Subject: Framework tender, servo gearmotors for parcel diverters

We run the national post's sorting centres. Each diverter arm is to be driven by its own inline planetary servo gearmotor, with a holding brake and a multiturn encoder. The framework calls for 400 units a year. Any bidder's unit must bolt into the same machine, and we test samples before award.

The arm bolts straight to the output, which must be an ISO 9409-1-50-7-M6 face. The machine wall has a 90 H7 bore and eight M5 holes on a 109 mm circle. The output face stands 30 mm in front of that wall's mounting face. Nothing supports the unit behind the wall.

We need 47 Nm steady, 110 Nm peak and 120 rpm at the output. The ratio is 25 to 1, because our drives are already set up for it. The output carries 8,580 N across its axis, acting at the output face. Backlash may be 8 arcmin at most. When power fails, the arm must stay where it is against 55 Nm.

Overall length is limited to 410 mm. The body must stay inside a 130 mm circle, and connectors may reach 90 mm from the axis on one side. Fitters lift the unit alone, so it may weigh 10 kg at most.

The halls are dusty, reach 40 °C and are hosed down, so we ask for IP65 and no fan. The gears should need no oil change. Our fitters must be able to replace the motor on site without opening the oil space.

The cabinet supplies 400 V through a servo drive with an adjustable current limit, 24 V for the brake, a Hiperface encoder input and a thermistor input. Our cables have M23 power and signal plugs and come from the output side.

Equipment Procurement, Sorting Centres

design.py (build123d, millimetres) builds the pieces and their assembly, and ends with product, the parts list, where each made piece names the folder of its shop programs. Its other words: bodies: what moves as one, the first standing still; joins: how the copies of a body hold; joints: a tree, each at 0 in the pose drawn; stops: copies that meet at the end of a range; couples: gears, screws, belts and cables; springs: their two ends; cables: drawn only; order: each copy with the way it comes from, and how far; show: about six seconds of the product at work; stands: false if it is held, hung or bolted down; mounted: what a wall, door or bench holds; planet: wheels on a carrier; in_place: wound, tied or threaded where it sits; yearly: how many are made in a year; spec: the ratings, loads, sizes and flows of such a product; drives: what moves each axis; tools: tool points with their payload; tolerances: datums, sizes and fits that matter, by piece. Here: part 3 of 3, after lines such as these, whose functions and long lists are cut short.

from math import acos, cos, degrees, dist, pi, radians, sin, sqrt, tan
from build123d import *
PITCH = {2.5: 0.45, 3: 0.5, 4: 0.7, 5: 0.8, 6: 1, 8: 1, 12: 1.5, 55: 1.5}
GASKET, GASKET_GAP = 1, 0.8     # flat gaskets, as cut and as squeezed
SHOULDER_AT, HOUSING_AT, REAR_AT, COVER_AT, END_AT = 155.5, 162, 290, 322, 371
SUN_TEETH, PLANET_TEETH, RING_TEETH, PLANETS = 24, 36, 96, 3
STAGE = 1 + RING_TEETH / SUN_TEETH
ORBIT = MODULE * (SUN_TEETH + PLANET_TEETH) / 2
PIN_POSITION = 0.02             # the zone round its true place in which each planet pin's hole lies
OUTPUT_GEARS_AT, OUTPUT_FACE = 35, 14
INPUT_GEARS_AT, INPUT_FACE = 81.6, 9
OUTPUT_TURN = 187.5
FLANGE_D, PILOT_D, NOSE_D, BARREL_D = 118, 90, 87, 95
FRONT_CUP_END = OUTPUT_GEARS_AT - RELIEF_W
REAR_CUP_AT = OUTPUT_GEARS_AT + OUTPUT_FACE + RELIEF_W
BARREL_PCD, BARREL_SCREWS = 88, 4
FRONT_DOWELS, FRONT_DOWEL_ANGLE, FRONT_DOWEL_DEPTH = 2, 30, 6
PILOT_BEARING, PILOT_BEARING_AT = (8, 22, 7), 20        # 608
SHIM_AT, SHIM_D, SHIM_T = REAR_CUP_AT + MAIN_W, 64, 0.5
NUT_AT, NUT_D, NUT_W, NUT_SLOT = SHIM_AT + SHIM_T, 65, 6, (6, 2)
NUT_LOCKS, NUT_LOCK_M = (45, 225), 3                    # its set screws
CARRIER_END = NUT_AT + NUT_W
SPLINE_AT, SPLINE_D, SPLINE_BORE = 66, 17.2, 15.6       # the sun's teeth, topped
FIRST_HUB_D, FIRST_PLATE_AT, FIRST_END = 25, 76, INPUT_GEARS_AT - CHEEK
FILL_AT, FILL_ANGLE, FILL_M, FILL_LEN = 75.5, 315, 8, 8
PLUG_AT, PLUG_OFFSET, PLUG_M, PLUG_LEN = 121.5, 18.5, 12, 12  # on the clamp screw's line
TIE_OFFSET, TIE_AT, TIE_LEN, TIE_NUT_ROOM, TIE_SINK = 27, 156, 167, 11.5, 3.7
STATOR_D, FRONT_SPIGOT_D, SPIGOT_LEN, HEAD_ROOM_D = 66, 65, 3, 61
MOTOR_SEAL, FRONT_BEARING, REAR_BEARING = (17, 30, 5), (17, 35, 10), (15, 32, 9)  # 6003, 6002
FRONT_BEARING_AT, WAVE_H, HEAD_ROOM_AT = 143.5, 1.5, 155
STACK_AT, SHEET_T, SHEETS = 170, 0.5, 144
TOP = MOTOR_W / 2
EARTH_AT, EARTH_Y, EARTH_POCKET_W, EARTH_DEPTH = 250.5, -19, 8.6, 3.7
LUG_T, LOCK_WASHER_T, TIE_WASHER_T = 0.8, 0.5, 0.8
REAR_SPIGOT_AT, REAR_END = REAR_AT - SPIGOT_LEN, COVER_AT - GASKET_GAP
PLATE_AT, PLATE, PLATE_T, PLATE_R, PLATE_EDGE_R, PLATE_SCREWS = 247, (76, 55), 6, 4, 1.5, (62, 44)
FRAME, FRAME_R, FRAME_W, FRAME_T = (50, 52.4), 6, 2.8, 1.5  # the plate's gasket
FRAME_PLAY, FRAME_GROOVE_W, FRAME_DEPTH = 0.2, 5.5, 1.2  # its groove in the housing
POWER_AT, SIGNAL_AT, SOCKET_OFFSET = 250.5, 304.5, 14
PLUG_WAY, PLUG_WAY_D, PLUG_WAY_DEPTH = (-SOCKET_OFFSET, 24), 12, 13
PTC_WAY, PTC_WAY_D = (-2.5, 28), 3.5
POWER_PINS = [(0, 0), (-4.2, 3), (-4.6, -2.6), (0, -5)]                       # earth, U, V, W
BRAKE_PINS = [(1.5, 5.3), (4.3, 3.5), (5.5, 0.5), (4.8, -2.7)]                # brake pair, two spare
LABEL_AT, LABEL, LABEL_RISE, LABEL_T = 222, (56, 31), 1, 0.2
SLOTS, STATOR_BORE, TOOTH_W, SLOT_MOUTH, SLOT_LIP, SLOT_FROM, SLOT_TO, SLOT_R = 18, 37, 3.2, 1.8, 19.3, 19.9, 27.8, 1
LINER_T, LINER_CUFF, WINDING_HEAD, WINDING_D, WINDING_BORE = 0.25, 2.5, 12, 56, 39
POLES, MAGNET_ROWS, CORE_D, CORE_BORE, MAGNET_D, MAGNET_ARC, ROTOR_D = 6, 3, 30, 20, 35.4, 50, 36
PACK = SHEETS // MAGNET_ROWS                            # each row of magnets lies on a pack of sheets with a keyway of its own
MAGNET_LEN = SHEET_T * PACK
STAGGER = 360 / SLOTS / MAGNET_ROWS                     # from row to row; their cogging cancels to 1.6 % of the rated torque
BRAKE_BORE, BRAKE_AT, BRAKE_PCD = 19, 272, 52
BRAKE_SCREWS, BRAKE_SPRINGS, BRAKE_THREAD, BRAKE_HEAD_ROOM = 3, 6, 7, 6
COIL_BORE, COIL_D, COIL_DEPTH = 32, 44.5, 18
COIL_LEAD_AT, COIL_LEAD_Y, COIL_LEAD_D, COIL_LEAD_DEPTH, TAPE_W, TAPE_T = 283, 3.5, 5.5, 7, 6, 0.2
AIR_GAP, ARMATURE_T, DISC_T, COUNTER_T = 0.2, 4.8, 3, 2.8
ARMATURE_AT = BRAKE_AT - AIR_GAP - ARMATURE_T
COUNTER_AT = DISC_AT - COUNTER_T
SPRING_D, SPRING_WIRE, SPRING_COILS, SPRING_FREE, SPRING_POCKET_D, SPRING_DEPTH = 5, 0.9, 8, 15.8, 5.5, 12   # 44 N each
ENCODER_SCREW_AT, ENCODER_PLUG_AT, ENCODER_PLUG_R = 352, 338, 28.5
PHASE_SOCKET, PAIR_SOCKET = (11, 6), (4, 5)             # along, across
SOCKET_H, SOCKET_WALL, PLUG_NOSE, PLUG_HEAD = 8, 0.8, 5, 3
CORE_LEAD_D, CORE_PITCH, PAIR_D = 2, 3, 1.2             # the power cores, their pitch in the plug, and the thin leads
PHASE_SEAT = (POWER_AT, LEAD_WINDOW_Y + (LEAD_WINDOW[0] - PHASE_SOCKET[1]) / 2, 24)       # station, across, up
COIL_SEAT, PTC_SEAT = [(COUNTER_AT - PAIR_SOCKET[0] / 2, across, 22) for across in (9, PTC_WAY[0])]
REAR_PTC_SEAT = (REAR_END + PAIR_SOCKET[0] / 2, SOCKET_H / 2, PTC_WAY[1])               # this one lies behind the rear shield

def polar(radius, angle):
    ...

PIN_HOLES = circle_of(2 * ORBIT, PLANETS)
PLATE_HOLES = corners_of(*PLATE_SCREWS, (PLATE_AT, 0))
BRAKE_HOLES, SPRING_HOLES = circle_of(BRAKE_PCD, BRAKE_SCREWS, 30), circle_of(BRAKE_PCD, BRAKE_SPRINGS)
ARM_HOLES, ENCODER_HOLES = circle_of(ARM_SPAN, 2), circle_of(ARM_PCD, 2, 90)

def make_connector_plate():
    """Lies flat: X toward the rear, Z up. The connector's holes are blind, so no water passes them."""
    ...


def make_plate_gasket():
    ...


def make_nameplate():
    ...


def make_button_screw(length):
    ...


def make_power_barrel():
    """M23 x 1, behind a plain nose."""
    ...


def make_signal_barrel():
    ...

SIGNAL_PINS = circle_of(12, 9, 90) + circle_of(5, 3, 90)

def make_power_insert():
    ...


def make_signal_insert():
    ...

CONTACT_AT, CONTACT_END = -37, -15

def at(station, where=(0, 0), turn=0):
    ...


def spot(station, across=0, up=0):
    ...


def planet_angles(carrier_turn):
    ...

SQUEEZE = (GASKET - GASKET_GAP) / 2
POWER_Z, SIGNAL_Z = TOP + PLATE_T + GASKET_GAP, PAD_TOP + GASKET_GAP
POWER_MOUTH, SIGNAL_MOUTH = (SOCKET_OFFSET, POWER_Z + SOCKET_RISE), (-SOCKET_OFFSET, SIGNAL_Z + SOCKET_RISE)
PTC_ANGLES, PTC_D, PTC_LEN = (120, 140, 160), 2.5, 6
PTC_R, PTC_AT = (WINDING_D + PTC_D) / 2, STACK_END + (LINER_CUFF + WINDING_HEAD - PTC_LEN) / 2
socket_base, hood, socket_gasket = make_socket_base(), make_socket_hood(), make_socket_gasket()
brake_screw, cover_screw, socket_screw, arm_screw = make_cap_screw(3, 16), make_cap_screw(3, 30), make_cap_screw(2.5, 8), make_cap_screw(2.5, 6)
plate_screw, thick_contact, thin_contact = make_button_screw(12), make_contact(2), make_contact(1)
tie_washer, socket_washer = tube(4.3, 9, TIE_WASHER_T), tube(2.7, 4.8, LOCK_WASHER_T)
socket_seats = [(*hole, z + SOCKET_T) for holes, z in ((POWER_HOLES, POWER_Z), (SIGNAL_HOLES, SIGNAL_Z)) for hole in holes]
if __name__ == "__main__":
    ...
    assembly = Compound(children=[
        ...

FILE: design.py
        Pos(spot(EARTH_AT, EARTH_Y, TOP - EARTH_DEPTH + LUG_T + LOCK_WASHER_T)) * make_button_screw(6),  # Earth screw-1
        Pos(spot(PLATE_AT, 0, TOP - (FRAME_T + FRAME_DEPTH) / 2)) * make_plate_gasket(),  # Plate gasket-1
        Pos(spot(PLATE_AT, 0, TOP)) * make_connector_plate(),  # Connector plate-1
        *[Pos(spot(*hole, TOP + PLATE_T)) * plate_screw for hole in PLATE_HOLES],  # Plate screw
        Pos(spot(POWER_AT, SOCKET_OFFSET, POWER_Z - GASKET + SQUEEZE)) * socket_gasket,  # Connector gasket-1
        Pos(spot(SIGNAL_AT, -SOCKET_OFFSET, SIGNAL_Z - GASKET + SQUEEZE)) * socket_gasket,  # Connector gasket-2
        Pos(spot(POWER_AT, SOCKET_OFFSET, POWER_Z)) * socket_base,  # Power connector base-1
        Pos(spot(POWER_AT, SOCKET_OFFSET, POWER_Z)) * hood,  # Power connector-1
        at(POWER_AT, POWER_MOUTH) * make_power_barrel(),  # Power barrel-1
        at(POWER_AT, POWER_MOUTH) * make_power_insert(),  # Power insert-1
        *[at(POWER_AT, POWER_MOUTH) * Pos(*pin) * thick_contact for pin in POWER_PINS],  # Power contact
        *[at(POWER_AT, POWER_MOUTH) * Pos(*pin) * thin_contact for pin in BRAKE_PINS],  # Brake contact
        Pos(spot(SIGNAL_AT, -SOCKET_OFFSET, SIGNAL_Z)) * socket_base,  # Signal connector base-1

        Pos(spot(SIGNAL_AT, -SOCKET_OFFSET, SIGNAL_Z)) * hood,  # Signal connector-1
        at(SIGNAL_AT, SIGNAL_MOUTH) * make_signal_barrel(),  # Signal barrel-1
        at(SIGNAL_AT, SIGNAL_MOUTH) * make_signal_insert(),  # Signal insert-1
        *[at(SIGNAL_AT, SIGNAL_MOUTH) * Pos(*pin) * thin_contact for pin in SIGNAL_PINS],  # Signal contact
        *[Pos(spot(*seat)) * socket_washer for seat in socket_seats],  # Connector washer
        *[Pos(spot(*seat)) * Pos(0, 0, LOCK_WASHER_T) * socket_screw for seat in socket_seats],  # Connector screw
        Pos(spot(LABEL_AT, -TOP, LABEL_RISE)) * Rot(90, 0, 0) * make_nameplate(),  # Nameplate-1
    ])


# ---------------------------------------------------------------- the product
def copies(name, count, first=1):
    return [f"{name}-{k}" for k in range(first, first + count)]


def made(folder, material, finish):
    return {"folder": folder, "material": material, "finish": finish}


def bought(name, finish="steel", **more):
    return {"bought": name, "finish": finish, **more}


def thread(male, d, start, end, pitch=None):
    return {"male": male, "d": d, "pitch": pitch or PITCH[d], "from": start, "to": end}


def clip(name):
    return bought(name, "blackened steel", material="spring steel", flexible=True)


def pin_places(*heights):
    return [{"at": [*hole, z], "size": "H7", "position": PIN_POSITION} for z in heights for hole in PIN_HOLES]


def hinge(name, on, place):
    return {"name": name, "type": "hinge", "on": on, "moves": name, "at": place, "axis": [1, 0, 0]}


def put(names, way, travel):
    return {"put": names if isinstance(names, list) else [names], "from": way, "travel": travel}


def first(name):
    return {"put": [name]}


def group(name, *steps):
    return {"group": name, "steps": list(steps)}


def outward(angle):
    return [0, *polar(1, angle)]


def lead(d, finish, *points):
    return {"d": d, "finish": finish, "through": [["frame", place, way] for place, way in points]}


FRONT, REAR, UP, DOWN, NEAR, FAR = [-1, 0, 0], [1, 0, 0], [0, 0, 1], [0, 0, -1], [0, -1, 0], [0, 1, 0]
BLACK = "#2b262b paint"
ALLOY, CASE, CAST = "alloy steel 42CrMo4", "case-hardening steel 16MnCr5", "aluminium A356"
MAIN_BEARING = "tapered roller bearing 32911, 55 x 80 x 17"
INPUT_BALL_BEARING = "deep-groove ball bearing 6805 C3, 25 x 37 x 7"
FRONT_BALL_BEARING = "deep-groove ball bearing 6003 2Z C3, 17 x 35 x 10, with polyurea grease for life"
REAR_BALL_BEARING = "deep-groove ball bearing 6002 2Z C3, 15 x 32 x 9, with polyurea grease for life"
ENCODER = "multiturn sine-cosine encoder, 50 mm with 1:3 cone, Hiperface, 1024 periods, 4096 turns, 7 to 12 V 80 mA"
POWER_SOCKET = "M23 angled power receptacle, 8 pins, 630 V 28 A, keyed"
SIGNAL_SOCKET = "M23 angled signal receptacle, 12 pins, 160 V 7 A, keyed"
STATOR_SHEETS, ROTOR_SHEETS = copies("Stator lamination", SHEETS), copies("Rotor lamination", SHEETS)
LINERS, MAGNETS = copies("Slot liner", SLOTS), copies("Rotor magnet", POLES * MAGNET_ROWS)
RATIO = STAGE ** 2
CORE_BEND, PAIR_BEND = 7, 4     # bend radii of the power cores and of the thin leads
SIDE_BY_SIDE = (-PAIR_D / 2, PAIR_D / 2)


def down_from(station, mouth, pin, lane, bend, aside=0):
    """A lead's way from a contact's tail, round the elbow and into its neck."""
    across, up = mouth[0] + pin[0], mouth[1] + pin[1]
    return [(spot(station + CONTACT_END, across, up), REAR), (spot(station + lane - bend, across, up), REAR), (spot(station + lane, across + aside, up - bend), DOWN)]


def phase_leads(pin, lane):
    """From a contact to the phase plug, and from its socket to the winding. The middle core goes aside for the earth core."""
    station, across, up = PHASE_SEAT
    from_contact = down_from(POWER_AT, POWER_MOUTH, pin, lane, CORE_BEND, 0 if lane else CORE_LEAD_D + 0.3)
    return [lead(CORE_LEAD_D, "black plastic", *from_contact, (spot(station + lane, across, up + SOCKET_H + PLUG_HEAD), DOWN)),
            lead(CORE_LEAD_D, "black plastic", (spot(station + lane, across, up), DOWN), (spot(station + lane, across, sqrt((WINDING_D / 2 - 2) ** 2 - across ** 2)), DOWN))]


def brake_leads(pin, side, finish, lane=5.5):
    """From a contact to the brake plug, and from its socket along the brake's flat to the coil."""
    station, across, up = COIL_SEAT
    head_at, head_up, drop_at, drop = station - PAIR_SOCKET[0] / 2, up + SOCKET_H + PLUG_HEAD / 2, COIL_LEAD_AT + PAIR_D, COIL_LEAD_Y + side
    return [lead(PAIR_D, finish, *down_from(POWER_AT, POWER_MOUTH, pin, lane, PAIR_BEND), (spot(POWER_AT + lane, SOCKET_OFFSET - 2 + side, POWER_Z), DOWN),
                 (spot(head_at - PAIR_BEND, across + side, head_up + PAIR_BEND), DOWN), (spot(head_at, across + side, head_up), REAR)),
            lead(PAIR_D, finish, (spot(COUNTER_AT, across + side, PTC_WAY[1]), REAR), (spot(drop_at - PAIR_BEND, drop, PTC_WAY[1]), REAR),
                 (spot(drop_at, drop, PTC_WAY[1] - PAIR_BEND), DOWN), (spot(drop_at, drop, sqrt((COIL_D / 2 - 0.1) ** 2 - drop ** 2)), DOWN))]


def thermistor_leads(pin, lane, side, bead):
    """From a contact to the rear plug; from its socket through the shield and along the brake's flat to the front one; from that plug to a bead."""
    across, up, way = PTC_WAY[0] + side, PTC_WAY[1] + side, (PLUG_WAY[0] + 2.7, PLUG_WAY[1] + 3 + side)
    head = spot(PTC_SEAT[0] + side, PTC_SEAT[1] - PAIR_SOCKET[1] / 2, PTC_SEAT[2] + SOCKET_H + PLUG_HEAD / 2)
    round_the_bore = [(spot(PTC_SEAT[0] + side, *polar(STATOR_D / 2 - 2.5, bead - 18)), outward(bead + 72))] if bead > PTC_ANGLES[0] else []
    return [lead(PAIR_D, "white plastic", *down_from(SIGNAL_AT, SIGNAL_MOUTH, pin, lane, PAIR_BEND), (spot(SIGNAL_AT + lane, way[0], way[1] + PAIR_BEND), DOWN),
                 (spot(SIGNAL_AT + lane + PAIR_BEND, *way), REAR), (spot(REAR_PTC_SEAT[0] - PAIR_BEND, *way), REAR),
                 (spot(REAR_PTC_SEAT[0], REAR_PTC_SEAT[1] - SOCKET_H - PLUG_HEAD, up), FAR)),
            lead(PAIR_D, "white plastic", (spot(REAR_END, across, PTC_WAY[1]), FRONT), (spot(COUNTER_AT, across, PTC_WAY[1]), FRONT)),
            lead(PAIR_D, "white plastic", (head, NEAR), *round_the_bore, (spot(PTC_AT + PTC_LEN, *polar(PTC_R, bead)), FRONT))]


def thermistor_link(start, end):
    return lead(1, "white plastic", *[(spot(PTC_AT + PTC_LEN / 2, *polar(PTC_R, a)), outward(a + 90)) for a in (start + 2, end - 2)])


def planet_steps(k, angle):
    """An output planet, with its needles and washers held in by grease, goes into its window from the side."""
    return [group(f"output planet {k}", first(f"Output planet-{k}"), put(f"Output needle cage-{k}", FRONT, 16),
                  put(f"Thrust washer-{2 * k - 1}", FRONT, 3), put(f"Thrust washer-{2 * k}", REAR, 3)),
            put(f"@output planet {k}", outward(angle), 30), put(f"Output planet pin-{k}", REAR, 55)]


def pack_steps(row):
    """A pack of sheets slides down its keyway, and its row of magnets is bonded between its ribs."""
    sheets, magnets = ROTOR_SHEETS[row * PACK:(row + 1) * PACK], MAGNETS[row * POLES:(row + 1) * POLES]
    return [group(f"rotor pack {row + 1}", first(sheets[0]), *[put(sheet, REAR, 2) for sheet in sheets[1:]]), put(f"@rotor pack {row + 1}", REAR, 152 - row * MAGNET_LEN),
            *[put(magnet, outward(360 * k / POLES + row * STAGGER), 10) for k, magnet in enumerate(magnets)]]


product = {
    "name": "Planetary servo gearmotor with flange output, 25 to 1, with brake and multiturn encoder",
    "yearly": 400,
    "pieces": {
        "Front housing": made("front_housing", ALLOY, "steel"),
        "Output carrier": {**made("output_carrier", ALLOY, "steel"), "threads": [thread(True, 55, [0, 0, CARRIER_END], [0, 0, SHIM_AT])]},
        "Preload shim": made("preload_shim", "spring steel", "steel"),
        "Preload nut": {**made("preload_nut", "steel C45", "blackened steel"), "threads": [thread(False, 55, [0, 0, 0], [0, 0, NUT_W])]},
        "Output planet": made("output_planet", CASE, "steel"),
        "Output planet pin": made("output_planet_pin", CASE, "steel"),
        "Output sun": made("output_sun", CASE, "steel"),
        "First carrier": made("first_carrier", ALLOY, "steel"),
        "Input planet": made("input_planet", CASE, "steel"),
        "Input planet pin": made("input_planet_pin", "bearing steel 100Cr6", "steel"),
        "Ring housing": made("ring_housing", ALLOY, BLACK),
        "Input sun": made("input_sun", CASE, "steel"),
        "Input housing": made("input_housing", "aluminium 6061-T6", BLACK),
        "Input hub": made("input_hub", ALLOY, "steel"),
        "Clamp collar": made("clamp_collar", "steel C45", "blackened steel"),
        "Adapter block": made("adapter_block", CAST, BLACK),
        "Front shield": made("front_shield", CAST, BLACK),
        "Stator housing": made("stator_housing", "aluminium 6063-T6", BLACK),
        "Stator lamination": made("stator_lamination", "electrical steel M400-50A", "steel"),
        "Rotor lamination": made("rotor_lamination", "electrical steel M400-50A", "steel"),
        "Motor shaft": made("motor_shaft", "steel C45", "steel"),
        "Balance ring": made("balance_ring", "brass C360", "brass"),  # the holes that balancing drills in it are left out
        "Brake hub": made("brake_hub", ALLOY, "steel"),
        "Friction disc": made("friction_disc", "phenolic laminate", "brown plastic"),
        "Counterplate": made("counterplate", "mild steel S235", "phosphated steel"),
        "Armature": made("armature", "mild steel S235", "phosphated steel"),
        "Brake body": made("brake_body", "mild steel S235", "zinc steel"),
        "Brake spacer": made("brake_spacer", "stainless steel 303", "stainless steel"),
        "Brake spring": made("brake_spring", "spring steel", "steel"),
        "Rear shield": made("rear_shield", CAST, BLACK),
        "Torque arm": made("torque_arm", "stainless spring steel 301", "stainless steel"),
        "Cover gasket": made("cover_gasket", "rubber NBR", "black rubber"),
        "Rear cover": made("rear_cover", CAST, BLACK),
        "Plate gasket": made("plate_gasket", "rubber NBR", "black rubber"),
        "Connector plate": made("connector_plate", "aluminium 6061-T6", BLACK),
        "Nameplate": made("nameplate", "PET", "white plastic"),
        "Output seal": bought("radial shaft seal 65 x 80 x 7 FKM", "#9c98a4 rubber", material="rubber FKM", grams=18),
        "Input seal": bought("radial shaft seal 28 x 38 x 7 FKM", "brown rubber", material="rubber FKM", grams=6),
        "Motor seal": bought("radial shaft seal 17 x 30 x 5 FKM", "brown rubber", material="rubber FKM", grams=5),
        "Sealing cap": bought("end cap seal 30 x 6, NBR on steel", "black rubber", material="rubber NBR", grams=6),
        "Seam O-ring": bought("ORING 80x1", "black rubber", material="rubber NBR"),
        "Housing O-ring": bought("ORING 76x1.5", "black rubber", material="rubber NBR"),
        "Main bearing cone": bought(MAIN_BEARING, grams=185),
        "Main bearing cup": bought(MAIN_BEARING, grams=85),
        "Output needle cage": bought("needle roller bearing cage K8x11x13", grams=3),
        "Needle cage": bought("needle roller bearing cage K8x11x8", grams=2),
        "Thrust washer": bought("hardened thrust washer DIN 988 8 x 14 x 1"),
        "Sun bearing inner": bought("BEARING 608"), "Sun bearing outer": bought("BEARING 608"),
        "Input bearing inner": bought(INPUT_BALL_BEARING, grams=8), "Input bearing outer": bought(INPUT_BALL_BEARING, grams=13),
        "Front bearing inner": bought(FRONT_BALL_BEARING), "Front bearing outer": bought(FRONT_BALL_BEARING),
        "Rear bearing inner": bought(REAR_BALL_BEARING), "Rear bearing outer": bought(REAR_BALL_BEARING),
        "Sun bearing circlip": clip("circlip DIN 472 22 x 1"),
        "Sun circlip": clip("circlip DIN 471 8 x 0.8"),
        "Hub circlip": clip("circlip DIN 471 25 x 1.2"),
        "Snap ring": clip("snap ring for bores SB 37, without lugs, 2.3 x 1.2"),
        "Rear bearing circlip": clip("circlip DIN 472 32 x 1.2"),
        "Shaft circlip": clip("circlip DIN 471 15 x 1"),
        "Wave washer": clip("bearing preload wave washer 27.4 x 34.4 x 0.4, free height 3"),
        "Front dowel": bought("ISO2338 4x12"),
        "Rear dowel": bought("ISO2338 4x20", BLACK),
        "Brake key": bought("parallel key DIN 6885 A 5 x 5 x 8"),
        "Stator pin": bought("spring pin ISO 8752 3 x 4", "blackened steel"),
        "Collar pin": bought("spring pin ISO 8752 3 x 14", "blackened steel"),
        "Nut set screw": bought("ISO4026 M3x5", "blackened steel"),
        "Fill plug": bought("taper screw plug DIN 906 M8 x 1", BLACK, threads=[thread(True, FILL_M, [0, 0, 0], [0, 0, -FILL_LEN])]),  # its 1:16 taper is left out
        "Access plug": bought("screw plug DIN 908 M12 x 1.5", BLACK, threads=[thread(True, PLUG_M, [0, 0, 0], [0, 0, -PLUG_LEN])]),
        "Barrel screw": bought("ISO4762 M4x40", BLACK),
        "Clamp screw": bought("ISO4762 M5x16", "blackened steel"),
        "Adapter screw": bought("ISO4762 M5x14", "blackened steel"),
        "Motor screw": bought("ISO4762 M6x14", BLACK),
        "Tie rod": bought(f"ROD M4x{TIE_LEN} 8.8", "zinc steel"),  # the warm housing stretches it
        "Tie washer": bought("ISO7089 M4", "zinc steel"),
        "Tie nut": bought("ISO4032 M4", "zinc steel"),
        "Brake screw": bought("ISO4762 M3x16", "blackened steel"),
        "Brake mounting screw": bought("ISO4762 M3x20", "blackened steel"),
        "Encoder screw": bought("ISO4762 M5x50", "blackened steel"),
        "Torque arm screw": bought("ISO4762 M2.5x6", "zinc steel"),
        "Cover screw": bought("ISO4762 M3x30", BLACK),
        "Plate screw": bought("ISO7380 M4x12", BLACK),
        "Earth screw": bought("ISO7380 M4x6", "zinc steel"),
        "Connector screw": bought("ISO4762 M2.5x8", BLACK),
        "Connector washer": bought("serrated safety washer S 2.5, 2.7 x 4.8", BLACK),  # its dish and teeth are left out
        "Earth lug": bought("ring terminal DIN 46234 4-1", "tinned copper", material="copper"),
        "Earth washer": bought("toothed lock washer DIN 6797 A 4.3", "zinc steel"),  # its teeth are left out
        "Slot liner": bought("aramid slot liner and wedge 0.25, class F", "#e8dcb8 plastic", material="aramid paper", grams=0.5),
        "Stator winding": bought("enamelled copper wire 0.63, class F, wound as a 6-pole servo motor stator, 400 V 2.4 A, 630 W", "copper", material="copper", grams=330),
        "Thermistor": bought("PTC thermistor bead DIN 44082, 150 C", "blue plastic", grams=0.2),
        "Rotor magnet": bought("NdFeB arc magnet N38SH, 35.4 x 30 x 24, 50 degrees", "nickel", grams=7),
        "Rotor band": bought("glass-fibre banding tape 0.3, with resin", "#c9b56a plastic", material="glass fibre", grams=4),
        "Brake coil": bought("enamelled copper wire 0.265, 1090 turns, potted brake coil 24 V 14 W", "copper", material="copper", grams=64),
        "Lead sleeve": bought("silicone insulating sleeve 4.5 x 0.5, a grommet for the coil's leads", "black rubber", material="silicone"),
        "Shield grommet": bought("silicone insulating sleeve 2.5 x 0.5, cut 26 long", "black rubber", material="silicone"),
        "Lead tape": bought("adhesive glass-cloth tape 6 x 0.2, class F", "#e8dcb8 plastic", material="glass fibre", grams=0.3),
        "Phase socket": bought("keyed 3-pin crimp socket, pitch 3, 600 V 10 A", "black plastic", material="PA46", grams=1),
        "Phase plug": bought("keyed 3-pin crimp plug, pitch 3, 600 V 10 A", "black plastic", material="PA46", grams=0.8),
        "Brake socket": bought("keyed 2-pin crimp socket, coding A, 50 V 2 A", "red plastic", material="PA46", grams=0.3),
        "Brake plug": bought("keyed 2-pin angled crimp plug, coding A, 50 V 2 A", "red plastic", material="PA46", grams=0.2),
        "Thermistor socket": bought("keyed 2-pin crimp socket, coding B, 50 V 2 A", "white plastic", material="PA46", grams=0.3),
        "Thermistor plug": bought("keyed 2-pin angled crimp plug, coding B, 50 V 2 A", "white plastic", material="PA46", grams=0.2),
        "Encoder body": bought(ENCODER, "grey plastic", grams=165, threads=[thread(False, 2.5, [*hole, 0], [*hole, 6]) for hole in ENCODER_HOLES]),
        "Encoder shaft": bought(ENCODER, grams=35),
        "Encoder plug": bought("keyed 8-pin crimp plug for the encoder", "white plastic", material="PA6", grams=0.5),
        "Connector gasket": bought("flange gasket 26 x 26 x 1 for M23 receptacles", "black rubber", material="rubber NBR"),
        "Power connector base": bought(POWER_SOCKET, BLACK, material="zinc", grams=10),
        "Power connector": bought(POWER_SOCKET, BLACK, material="zinc", grams=55),
        "Power barrel": bought(POWER_SOCKET, "nickel", material="brass", grams=12),
        "Power insert": bought(POWER_SOCKET, "#a8202a plastic", material="PA6", grams=4),
        "Power contact": bought(POWER_SOCKET, "gold", material="brass"),
        "Brake contact": bought(POWER_SOCKET, "gold", material="brass"),
        "Signal connector base": bought(SIGNAL_SOCKET, BLACK, material="zinc", grams=10),
        "Signal connector": bought(SIGNAL_SOCKET, BLACK, material="zinc", grams=55),
        "Signal barrel": bought(SIGNAL_SOCKET, "nickel", inside="brass", material="brass", grams=14),
        "Signal insert": bought(SIGNAL_SOCKET, "#efe9d2 plastic", material="PA6", grams=4),
        "Signal contact": bought(SIGNAL_SOCKET, "gold", material="brass"),
    },
    "bodies": {
        "frame": ["Front housing-1"],
        "output": ["Output carrier-1", "Sealing cap-1", "Preload shim-1", "Preload nut-1", "Sun bearing outer-1", "Sun bearing circlip-1", "Snap ring-1",
                   *copies("Nut set screw", 2), *copies("Main bearing cone", 2), *copies("Output planet pin", PLANETS), *copies("Thrust washer", 2 * PLANETS)],
        **{f"output planet {k}": [f"Output planet-{k}", f"Output needle cage-{k}"] for k in (1, 2, 3)},
        "first carrier": ["First carrier-1", "Output sun-1", "Sun bearing inner-1", "Sun circlip-1", *copies("Input planet pin", PLANETS), *copies("Thrust washer", 2 * PLANETS, 7)],
        **{f"input planet {k}": [f"Input planet-{k}", f"Needle cage-{k}"] for k in (1, 2, 3)},
        "rotor": ["Motor shaft-1", "Input hub-1", "Input sun-1", "Input bearing inner-1", "Hub circlip-1", "Clamp collar-1", "Collar pin-1", "Clamp screw-1",
                  "Front bearing inner-1", "Rear bearing inner-1", "Shaft circlip-1", "Rotor band-1", "Balance ring-1", "Brake key-1", "Brake hub-1",
                  "Friction disc-1", "Encoder shaft-1", "Encoder screw-1", *ROTOR_SHEETS, *MAGNETS],  # the disc floats 0.1 along its hub when the brake opens
        "armature": ["Armature-1"],
    },
    "joins": [
        # Seals, cap and sleeves grip by their rubber's oversize and spring pins by their spring, which are not drawn
        ["Output seal-1", "Front housing-1", "press"], ["Sealing cap-1", "Output carrier-1", "press"],
        *[[cone, "Output carrier-1", "press"] for cone in copies("Main bearing cone", 2)],
        *[[cup, "Front housing-1", "press"] for cup in copies("Main bearing cup", 2)],
        *[[pin, "Output carrier-1", "press"] for pin in copies("Output planet pin", PLANETS)],
        *[[pin, "First carrier-1", "press"] for pin in copies("Input planet pin", PLANETS)],
        ["Sun bearing inner-1", "Output sun-1", "press"], ["First carrier-1", "Output sun-1", "press"],
        ["Rear dowel-1", "Input housing-1", "press"],
        ["Input sun-1", "Input hub-1", "press"],  # with oil-proof retaining compound all round the shank, which seals the hub's bore
        ["Input bearing inner-1", "Input hub-1", "press"],
        ["Input seal-1", "Input housing-1", "press"],
        ["Collar pin-1", "Clamp collar-1", "press"], ["Clamp collar-1", "Input hub-1", "clamp"], ["Input hub-1", "Motor shaft-1", "clamp"],
        ["Sun bearing circlip-1", "Output carrier-1", "snap"], ["Sun circlip-1", "Output sun-1", "snap"], ["Hub circlip-1", "Input hub-1", "snap"],
        ["Snap ring-1", "Output carrier-1", "snap"], ["Snap ring-2", "Input housing-1", "snap"],
        ["Rear bearing circlip-1", "Rear shield-1", "snap"], ["Shaft circlip-1", "Motor shaft-1", "snap"],
        ["Motor seal-1", "Front shield-1", "press"], ["Front bearing inner-1", "Motor shaft-1", "press"],
        ["Rear bearing inner-1", "Motor shaft-1", "press"],
        *[[a, b, "glue"] for a, b in zip(STATOR_SHEETS, STATOR_SHEETS[1:])],  # bonding varnish
        *[[sheet, "Stator housing-1", "press"] for sheet in STATOR_SHEETS],  # shrunk in
        ["Stator pin-1", "Stator housing-1", "press"],
        *[[liner, "Stator winding-1", "glue"] for liner in LINERS],  # impregnating varnish
        *[[liner, STATOR_SHEETS[SHEETS // 2], "glue"] for liner in LINERS],
        *[[bead, "Stator winding-1", "glue"] for bead in copies("Thermistor", 3)],
        *[[a, b, "glue"] for a, b in zip(ROTOR_SHEETS, ROTOR_SHEETS[1:])],
        *[[part, "Motor shaft-1", "glue"] for part in (*ROTOR_SHEETS, "Balance ring-1")],  # retaining compound for 180 C
        *[[magnet, ROTOR_SHEETS[k // POLES * PACK + PACK // 2], "glue"] for k, magnet in enumerate(MAGNETS)],
        *[[magnet, "Rotor band-1", "glue"] for magnet in MAGNETS],
        ["Brake hub-1", "Motor shaft-1", "press"], ["Brake coil-1", "Brake body-1", "glue"],
        ["Lead sleeve-1", "Brake body-1", "press"], ["Shield grommet-1", "Rear shield-1", "press"], ["Lead tape-1", "Brake body-1", "glue"],
        ["Phase socket-1", "Stator housing-1", "glue"], ["Brake socket-1", "Counterplate-1", "glue"],  # epoxy for 180 C
        ["Thermistor socket-1", "Counterplate-1", "glue"], ["Thermistor socket-2", "Rear shield-1", "glue"],
        *[[f"{kind} plug-{k}", f"{kind} socket-{k}", "snap"] for kind, k in (("Phase", 1), ("Brake", 1), ("Thermistor", 1), ("Thermistor", 2))],
        ["Encoder plug-1", "Encoder body-1", "snap"], ["Nameplate-1", "Stator housing-1", "glue"],
    ],
    "joints": [
        hinge("output", "frame", spot(OUTPUT_GEARS_AT + OUTPUT_FACE / 2)),
        *[hinge(f"output planet {k}", "output", spot(OUTPUT_GEARS_AT + OUTPUT_FACE / 2, *polar(ORBIT, a))) for k, a in enumerate(planet_angles(OUTPUT_TURN), 1)],
        hinge("first carrier", "output", spot(PILOT_BEARING_AT + PILOT_BEARING[2] / 2)),
        *[hinge(f"input planet {k}", "first carrier", spot(INPUT_GEARS_AT + INPUT_FACE / 2, *pin)) for k, pin in enumerate(PIN_HOLES, 1)],
        hinge("rotor", "frame", spot(FRONT_BEARING_AT + FRONT_BEARING[2] / 2)),
        {"name": "brake", "type": "slide", "on": "frame", "moves": "armature", "at": spot(ARMATURE_AT + ARMATURE_T / 2), "axis": [1, 0, 0], "range": [0, AIR_GAP]},
    ],
    "stops": [{"joint": "brake", "at": 0, "between": ["Armature-1", "Friction disc-1"]}, {"joint": "brake", "at": AIR_GAP, "between": ["Armature-1", "Brake body-1"]}],
    "couples": [
        *[{"follows": f"output planet {k}", "drive": "output", "ratio": -RING_TEETH / PLANET_TEETH, "between": [f"Output planet-{k}", "Front housing-1"], "planet": True} for k in (1, 2, 3)],
        {"follows": "first carrier", "drive": "output", "ratio": STAGE - 1, "between": ["Output sun-1", "Output planet-1"], "planet": True},
        *[{"follows": f"input planet {k}", "drive": "output", "ratio": -STAGE * RING_TEETH / PLANET_TEETH, "between": [f"Input planet-{k}", "Ring housing-1"], "planet": True} for k in (1, 2, 3)],
        {"follows": "rotor", "drive": "output", "ratio": RATIO, "between": ["Input sun-1", "Input planet-1"], "planet": True},
    ],
    "springs": [{"copy": f"Brake spring-{k}", "from": ["armature", spot(BRAKE_AT - AIR_GAP, *hole)], "to": ["frame", spot(BRAKE_AT + SPRING_DEPTH, *hole)]}
                for k, hole in enumerate(SPRING_HOLES, 1)],
    # A motor of 2 N m and 3000 rpm behind 25 to 1. Its 7.6 N m peak is more than the gearing bears, so the servo drive limits the output to 110 N m.
    # The brake's rated 2.5 N m hold 62 N m at the output.
    "drives": [{"joint": "output", "by": ["Stator winding-1", "Rotor magnet-1"], "rated": 47, "peak": 110, "speed": 720, "brake": True}],
    "tools": [{"on": "Output carrier-1", "at": spot(0), "payload_kg": 875}],
    # Supply rails, all from the servo drive in the machine's cabinet:
    # - 3 x 400 V, 2.4 A steady and 9.6 A peak: power connector U, V, W, three 1 mm2 cores by the phase plug to the rear winding head; the star point is in the winding.
    # - Protective earth: power connector, green core to the earth screw in the stator housing.
    # - 24 V, 0.58 A from the drive's brake output: power connector, red and blue leads by the brake plug to the coil.
    # - 7 to 12 V, 80 mA from the drive's encoder input: signal connector, an 8-core lead (supply, sine, cosine, RS-485) to the encoder's plug.
    # - 2.5 V, 1 mA from the drive's thermistor input: signal connector, two white leads by a plug on each side of brake and shield to the three beads in series.
    # The drive has the mains fuses and the current limit, and the beads trip it at 150 C.
    # The machine's stop button takes away the drive's torque enable and the 24 V, and the springs close the brake.
    # The spare length that lets each plug be drawn before its receptacle is lifted away is left out
    "cables": [
        *[core for pin, lane in zip(POWER_PINS[1:], (CORE_PITCH, -CORE_PITCH, 0)) for core in phase_leads(pin, lane)],
        lead(CORE_LEAD_D, "green plastic", *down_from(POWER_AT, POWER_MOUTH, POWER_PINS[0], 0, CORE_BEND), (spot(EARTH_AT, SOCKET_OFFSET, TOP - EARTH_DEPTH + 0.4 + CORE_BEND), DOWN),
             (spot(EARTH_AT, SOCKET_OFFSET - CORE_BEND, TOP - EARTH_DEPTH + 0.4), NEAR), (spot(EARTH_AT, EARTH_Y + 13.5, TOP - EARTH_DEPTH + 0.4), NEAR)),
        *brake_leads(BRAKE_PINS[0], SIDE_BY_SIDE[0], "red plastic"),
        *brake_leads(BRAKE_PINS[1], SIDE_BY_SIDE[1], "blue plastic"),
        lead(3, "grey plastic", *down_from(SIGNAL_AT, SIGNAL_MOUTH, SIGNAL_PINS[9], 2, 10), (spot(SIGNAL_AT + 2, -SOCKET_OFFSET, PLUG_WAY[1] + 10), DOWN),
             (spot(SIGNAL_AT + 12, *PLUG_WAY), REAR), (spot(ENCODER_PLUG_AT, *polar(ENCODER_PLUG_R, 120)), REAR)),
        *thermistor_leads(SIGNAL_PINS[4], -3, SIDE_BY_SIDE[0], PTC_ANGLES[0]),
        *thermistor_leads(SIGNAL_PINS[5], -1, SIDE_BY_SIDE[1], PTC_ANGLES[2]),
        thermistor_link(*PTC_ANGLES[:2]), thermistor_link(*PTC_ANGLES[1:]),
    ],
    # Screws, set screws and tie rods go in with thread locker, unless they have a toothed washer; the plugs go in with thread sealant,
    # and the seams from the input housing to the rear shield have flange sealant. None of these is drawn, nor is the oil
    "order": [
        first("Front housing-1"),
        put("Main bearing cup-1", FRONT, 28),
        put("Main bearing cup-2", REAR, 15),
        group("output carrier",
              first("Output carrier-1"),
              put("Main bearing cone-1", REAR, 65),
              *[step for k, a in enumerate(planet_angles(OUTPUT_TURN), 1) for step in planet_steps(k, a)],
              put("Snap ring-1", REAR, 8),
              put(["Sun bearing inner-1", "Sun bearing outer-1"], FRONT, 30),
              put("Sun bearing circlip-1", FRONT, 25)),
        put("@output carrier", FRONT, 75),
        put("Main bearing cone-2", REAR, 25),
        put("Preload shim-1", REAR, 8),
        put("Preload nut-1", REAR, 8),  # tightened until the bearings drag with 1 N m
        *[put(f"Nut set screw-{k}", outward(OUTPUT_TURN + a), 7) for k, a in enumerate(NUT_LOCKS, 1)],
        group("first stage",
              first("First carrier-1"),
              put("Output sun-1", FRONT, 20),
              put([f"Thrust washer-{k}" for k in (7, 9, 11)], REAR, 5),
              put(copies("Input planet", PLANETS), REAR, 12),
              put(copies("Needle cage", PLANETS), REAR, 12),
              put([f"Thrust washer-{k}" for k in (8, 10, 12)], REAR, 5),
              put(copies("Input planet pin", PLANETS), REAR, 20)),
        put("@first stage", REAR, 60),
        put("Sun circlip-1", FRONT, 22),
        put("Sealing cap-1", FRONT, 20),
        put("Output seal-1", FRONT, 16),
        put(copies("Front dowel", FRONT_DOWELS), REAR, 10),
        put("Seam O-ring-1", REAR, 32),
        put("Ring housing-1", REAR, 32),
        put("Housing O-ring-1", REAR, 6),
        group("input side",
              first("Input housing-1"),
              put("Rear dowel-1", FRONT, 15),
              group("input hub",
                    first("Input hub-1"),
                    put("Input sun-1", FRONT, 15),
                    put(["Input bearing inner-1", "Input bearing outer-1"], FRONT, 25),
                    put("Hub circlip-1", FRONT, 18)),
              put("@input hub", REAR, 35),
              put("Snap ring-2", REAR, 28),
              put("Input seal-1", REAR, 24)),
        put("@input side", REAR, 24),
        put(copies("Barrel screw", BARREL_SCREWS), REAR, 60),
        put("Fill plug-1", outward(FILL_ANGLE), 12),  # after the oil
        put("Clamp collar-1", REAR, 16),
        put("Collar pin-1", DOWN, 18),
        put("Adapter block-1", REAR, 24),
        put("Clamp screw-1", UP, 58),  # left loose
        put(copies("Adapter screw", 4), REAR, 40),
        group("motor",
              first("Stator housing-1"),
              group("stator",
                    first(STATOR_SHEETS[0]),
                    *[put(sheet, REAR, 2) for sheet in STATOR_SHEETS[1:]],
                    put(LINERS, REAR, 76),
                    {"put": ["Stator winding-1"], "in_place": "wound"},
                    put(copies("Thermistor", 3), REAR, 12)),
              put("@stator", REAR, 135),
              put("Stator pin-1", UP, 6),
              put("Phase socket-1", UP, 14),
              group("rear end",
                    group("rotor",
                          first("Motor shaft-1"),
                          *[step for row in range(MAGNET_ROWS) for step in pack_steps(row)],
                          {"put": ["Rotor band-1"], "in_place": "wound"},
                          put("Balance ring-1", REAR, 80),
                          put("Brake key-1", FAR, 8),
                          put("Brake hub-1", REAR, 66),
                          put(["Front bearing inner-1", "Front bearing outer-1"], FRONT, 50)),
                    first("@rotor"),
                    group("rear shield",
                          first("Rear shield-1"),
                          put("Shield grommet-1", REAR, 28),
                          put(["Rear bearing inner-1", "Rear bearing outer-1"], FRONT, 22),
                          put("Rear bearing circlip-1", FRONT, 13),
                          group("brake",
                                first("Brake body-1"),
                                put("Lead sleeve-1", UP, 8),
                                put("Brake coil-1", FRONT, 20),
                                put(copies("Brake spring", BRAKE_SPRINGS), FRONT, 15),
                                put("Armature-1", FRONT, 8),
                                put(copies("Brake spacer", BRAKE_SCREWS), FRONT, 10),
                                put("Friction disc-1", FRONT, 6),  # dry, and centred on a mandrel
                                put("Counterplate-1", FRONT, 6),
                                put(copies("Brake screw", BRAKE_SCREWS), FRONT, 18),  # then air gap, torque and release are tested
                                put(["Brake socket-1", "Thermistor socket-1"], FRONT, 6),
                                {"put": ["Lead tape-1"], "in_place": "wound"}),
                          put("@brake", FRONT, 12),
                          put(copies("Brake mounting screw", BRAKE_SCREWS), REAR, 35),
                          put("Thermistor socket-2", REAR, 6)),
                    put("@rear shield", REAR, 66),
                    put("Shaft circlip-1", REAR, 18)),
              put("@rear end", REAR, 190),
              group("front shield", first("Front shield-1"), put("Motor seal-1", FRONT, 12), put("Wave washer-1", REAR, 25), put(copies("Tie rod", 4), REAR, 12)),
              put("@front shield", FRONT, 218),
              put(copies("Tie washer", 4), REAR, 8),
              put(copies("Tie nut", 4), REAR, 8),  # 1.2 N m
              group("encoder", {"put": ["Encoder body-1", "Encoder shaft-1"]}, put("Torque arm-1", FRONT, 15), put(copies("Torque arm screw", 2), FRONT, 15)),
              put("@encoder", REAR, 15),
              put("Encoder screw-1", REAR, 58),  # tightened once the encoder's zero lies on the rotor's field
              put(copies("Torque arm screw", 2, 3), REAR, 45),
              # The receptacles' leads are passed through their holes in shield and plate, and plugged in while cover and plate are off
              {"put": ["Encoder plug-1"], "path": [[-5, 0, 0], [0, -10, 17]]},
              put("Thermistor plug-2", NEAR, 8),
              put(["Phase plug-1", "Brake plug-1", "Thermistor plug-1"], UP, 14),
              put(["Earth lug-1"], UP, 8),
              put("Earth washer-1", UP, 8),
              put("Earth screw-1", UP, 12),
              put("Plate gasket-1", UP, 5),
              put("Connector plate-1", UP, 8),
              put(copies("Plate screw", 4), UP, 15),
              put(copies("Connector gasket", 2), UP, 10),
              put(["Power connector base-1", "Signal connector base-1"], UP, 10),
              put(copies("Connector washer", 8), UP, 10),
              put(copies("Connector screw", 8), UP, 10),
              put(["Power connector-1", "Power barrel-1", "Power insert-1", *copies("Power contact", 4), *copies("Brake contact", 4)], UP, 15),
              put(["Signal connector-1", "Signal barrel-1", "Signal insert-1", *copies("Signal contact", 12)], UP, 45),
              put("Cover gasket-1", REAR, 40),
              put("Rear cover-1", REAR, 40),
              put(copies("Cover screw", 4), REAR, 60)),
        put("@motor", REAR, 32),
        # The clamp screw, class 12.9, is tightened to 8.3 N m through the plug's hole while the motor's screws are only snug:
        # so the hub centres the motor within the play of its pilot, and the input bearing takes no side load
        *[{"put": [f"Motor screw-{k}"], "path": [[9.5, 0, 0], [0, *polar(0.25, 90 * k - 45)], [4.7, 0, 0], [0, *polar(15, 90 * k - 45)]]} for k in (1, 2, 3, 4)],
        put("Access plug-1", UP, 14),
        put("Access plug-2", NEAR, 14),
        put("Nameplate-1", NEAR, 5),
    ],
    "show": [{"move": {"brake": AIR_GAP}, "seconds": 0.3}, {"move": {"output": 180}, "seconds": 1.5}, {"move": {"output": 360}, "seconds": 1.5},
             {"move": {"output": 0}, "seconds": 2.4}, {"move": {"brake": 0}, "seconds": 0.3}],
    # The pins run true to the output carrier's bearing seats and to the first carrier's hub, so that no mesh is ever tight
    "tolerances": {
        "Output carrier": {"general": "ISO 2768-mK", "features": pin_places(FRONT_CUP_END, REAR_CUP_AT)},
        "First carrier": {"general": "ISO 2768-mK", "features": pin_places((FIRST_PLATE_AT + FIRST_END) / 2 - SPLINE_AT)},
    },
    "stands": False,
    "mounted": ["Front housing-1"],
    "spec": {
        "size": [END_AT, FLANGE_D, None],
        "grams": 9000,
        "mates": [["Output carrier-1", "PCD 50"], ["Front housing-1", "PCD 109"]],
        "volts": 400, "watts": 630, "ip": 65,
        "loads": [{"joint": "output", "newton_metres": 110}, {"on": "Output carrier-1", "newtons": 8580, "way": DOWN, "at": spot(0)}],
    },
}
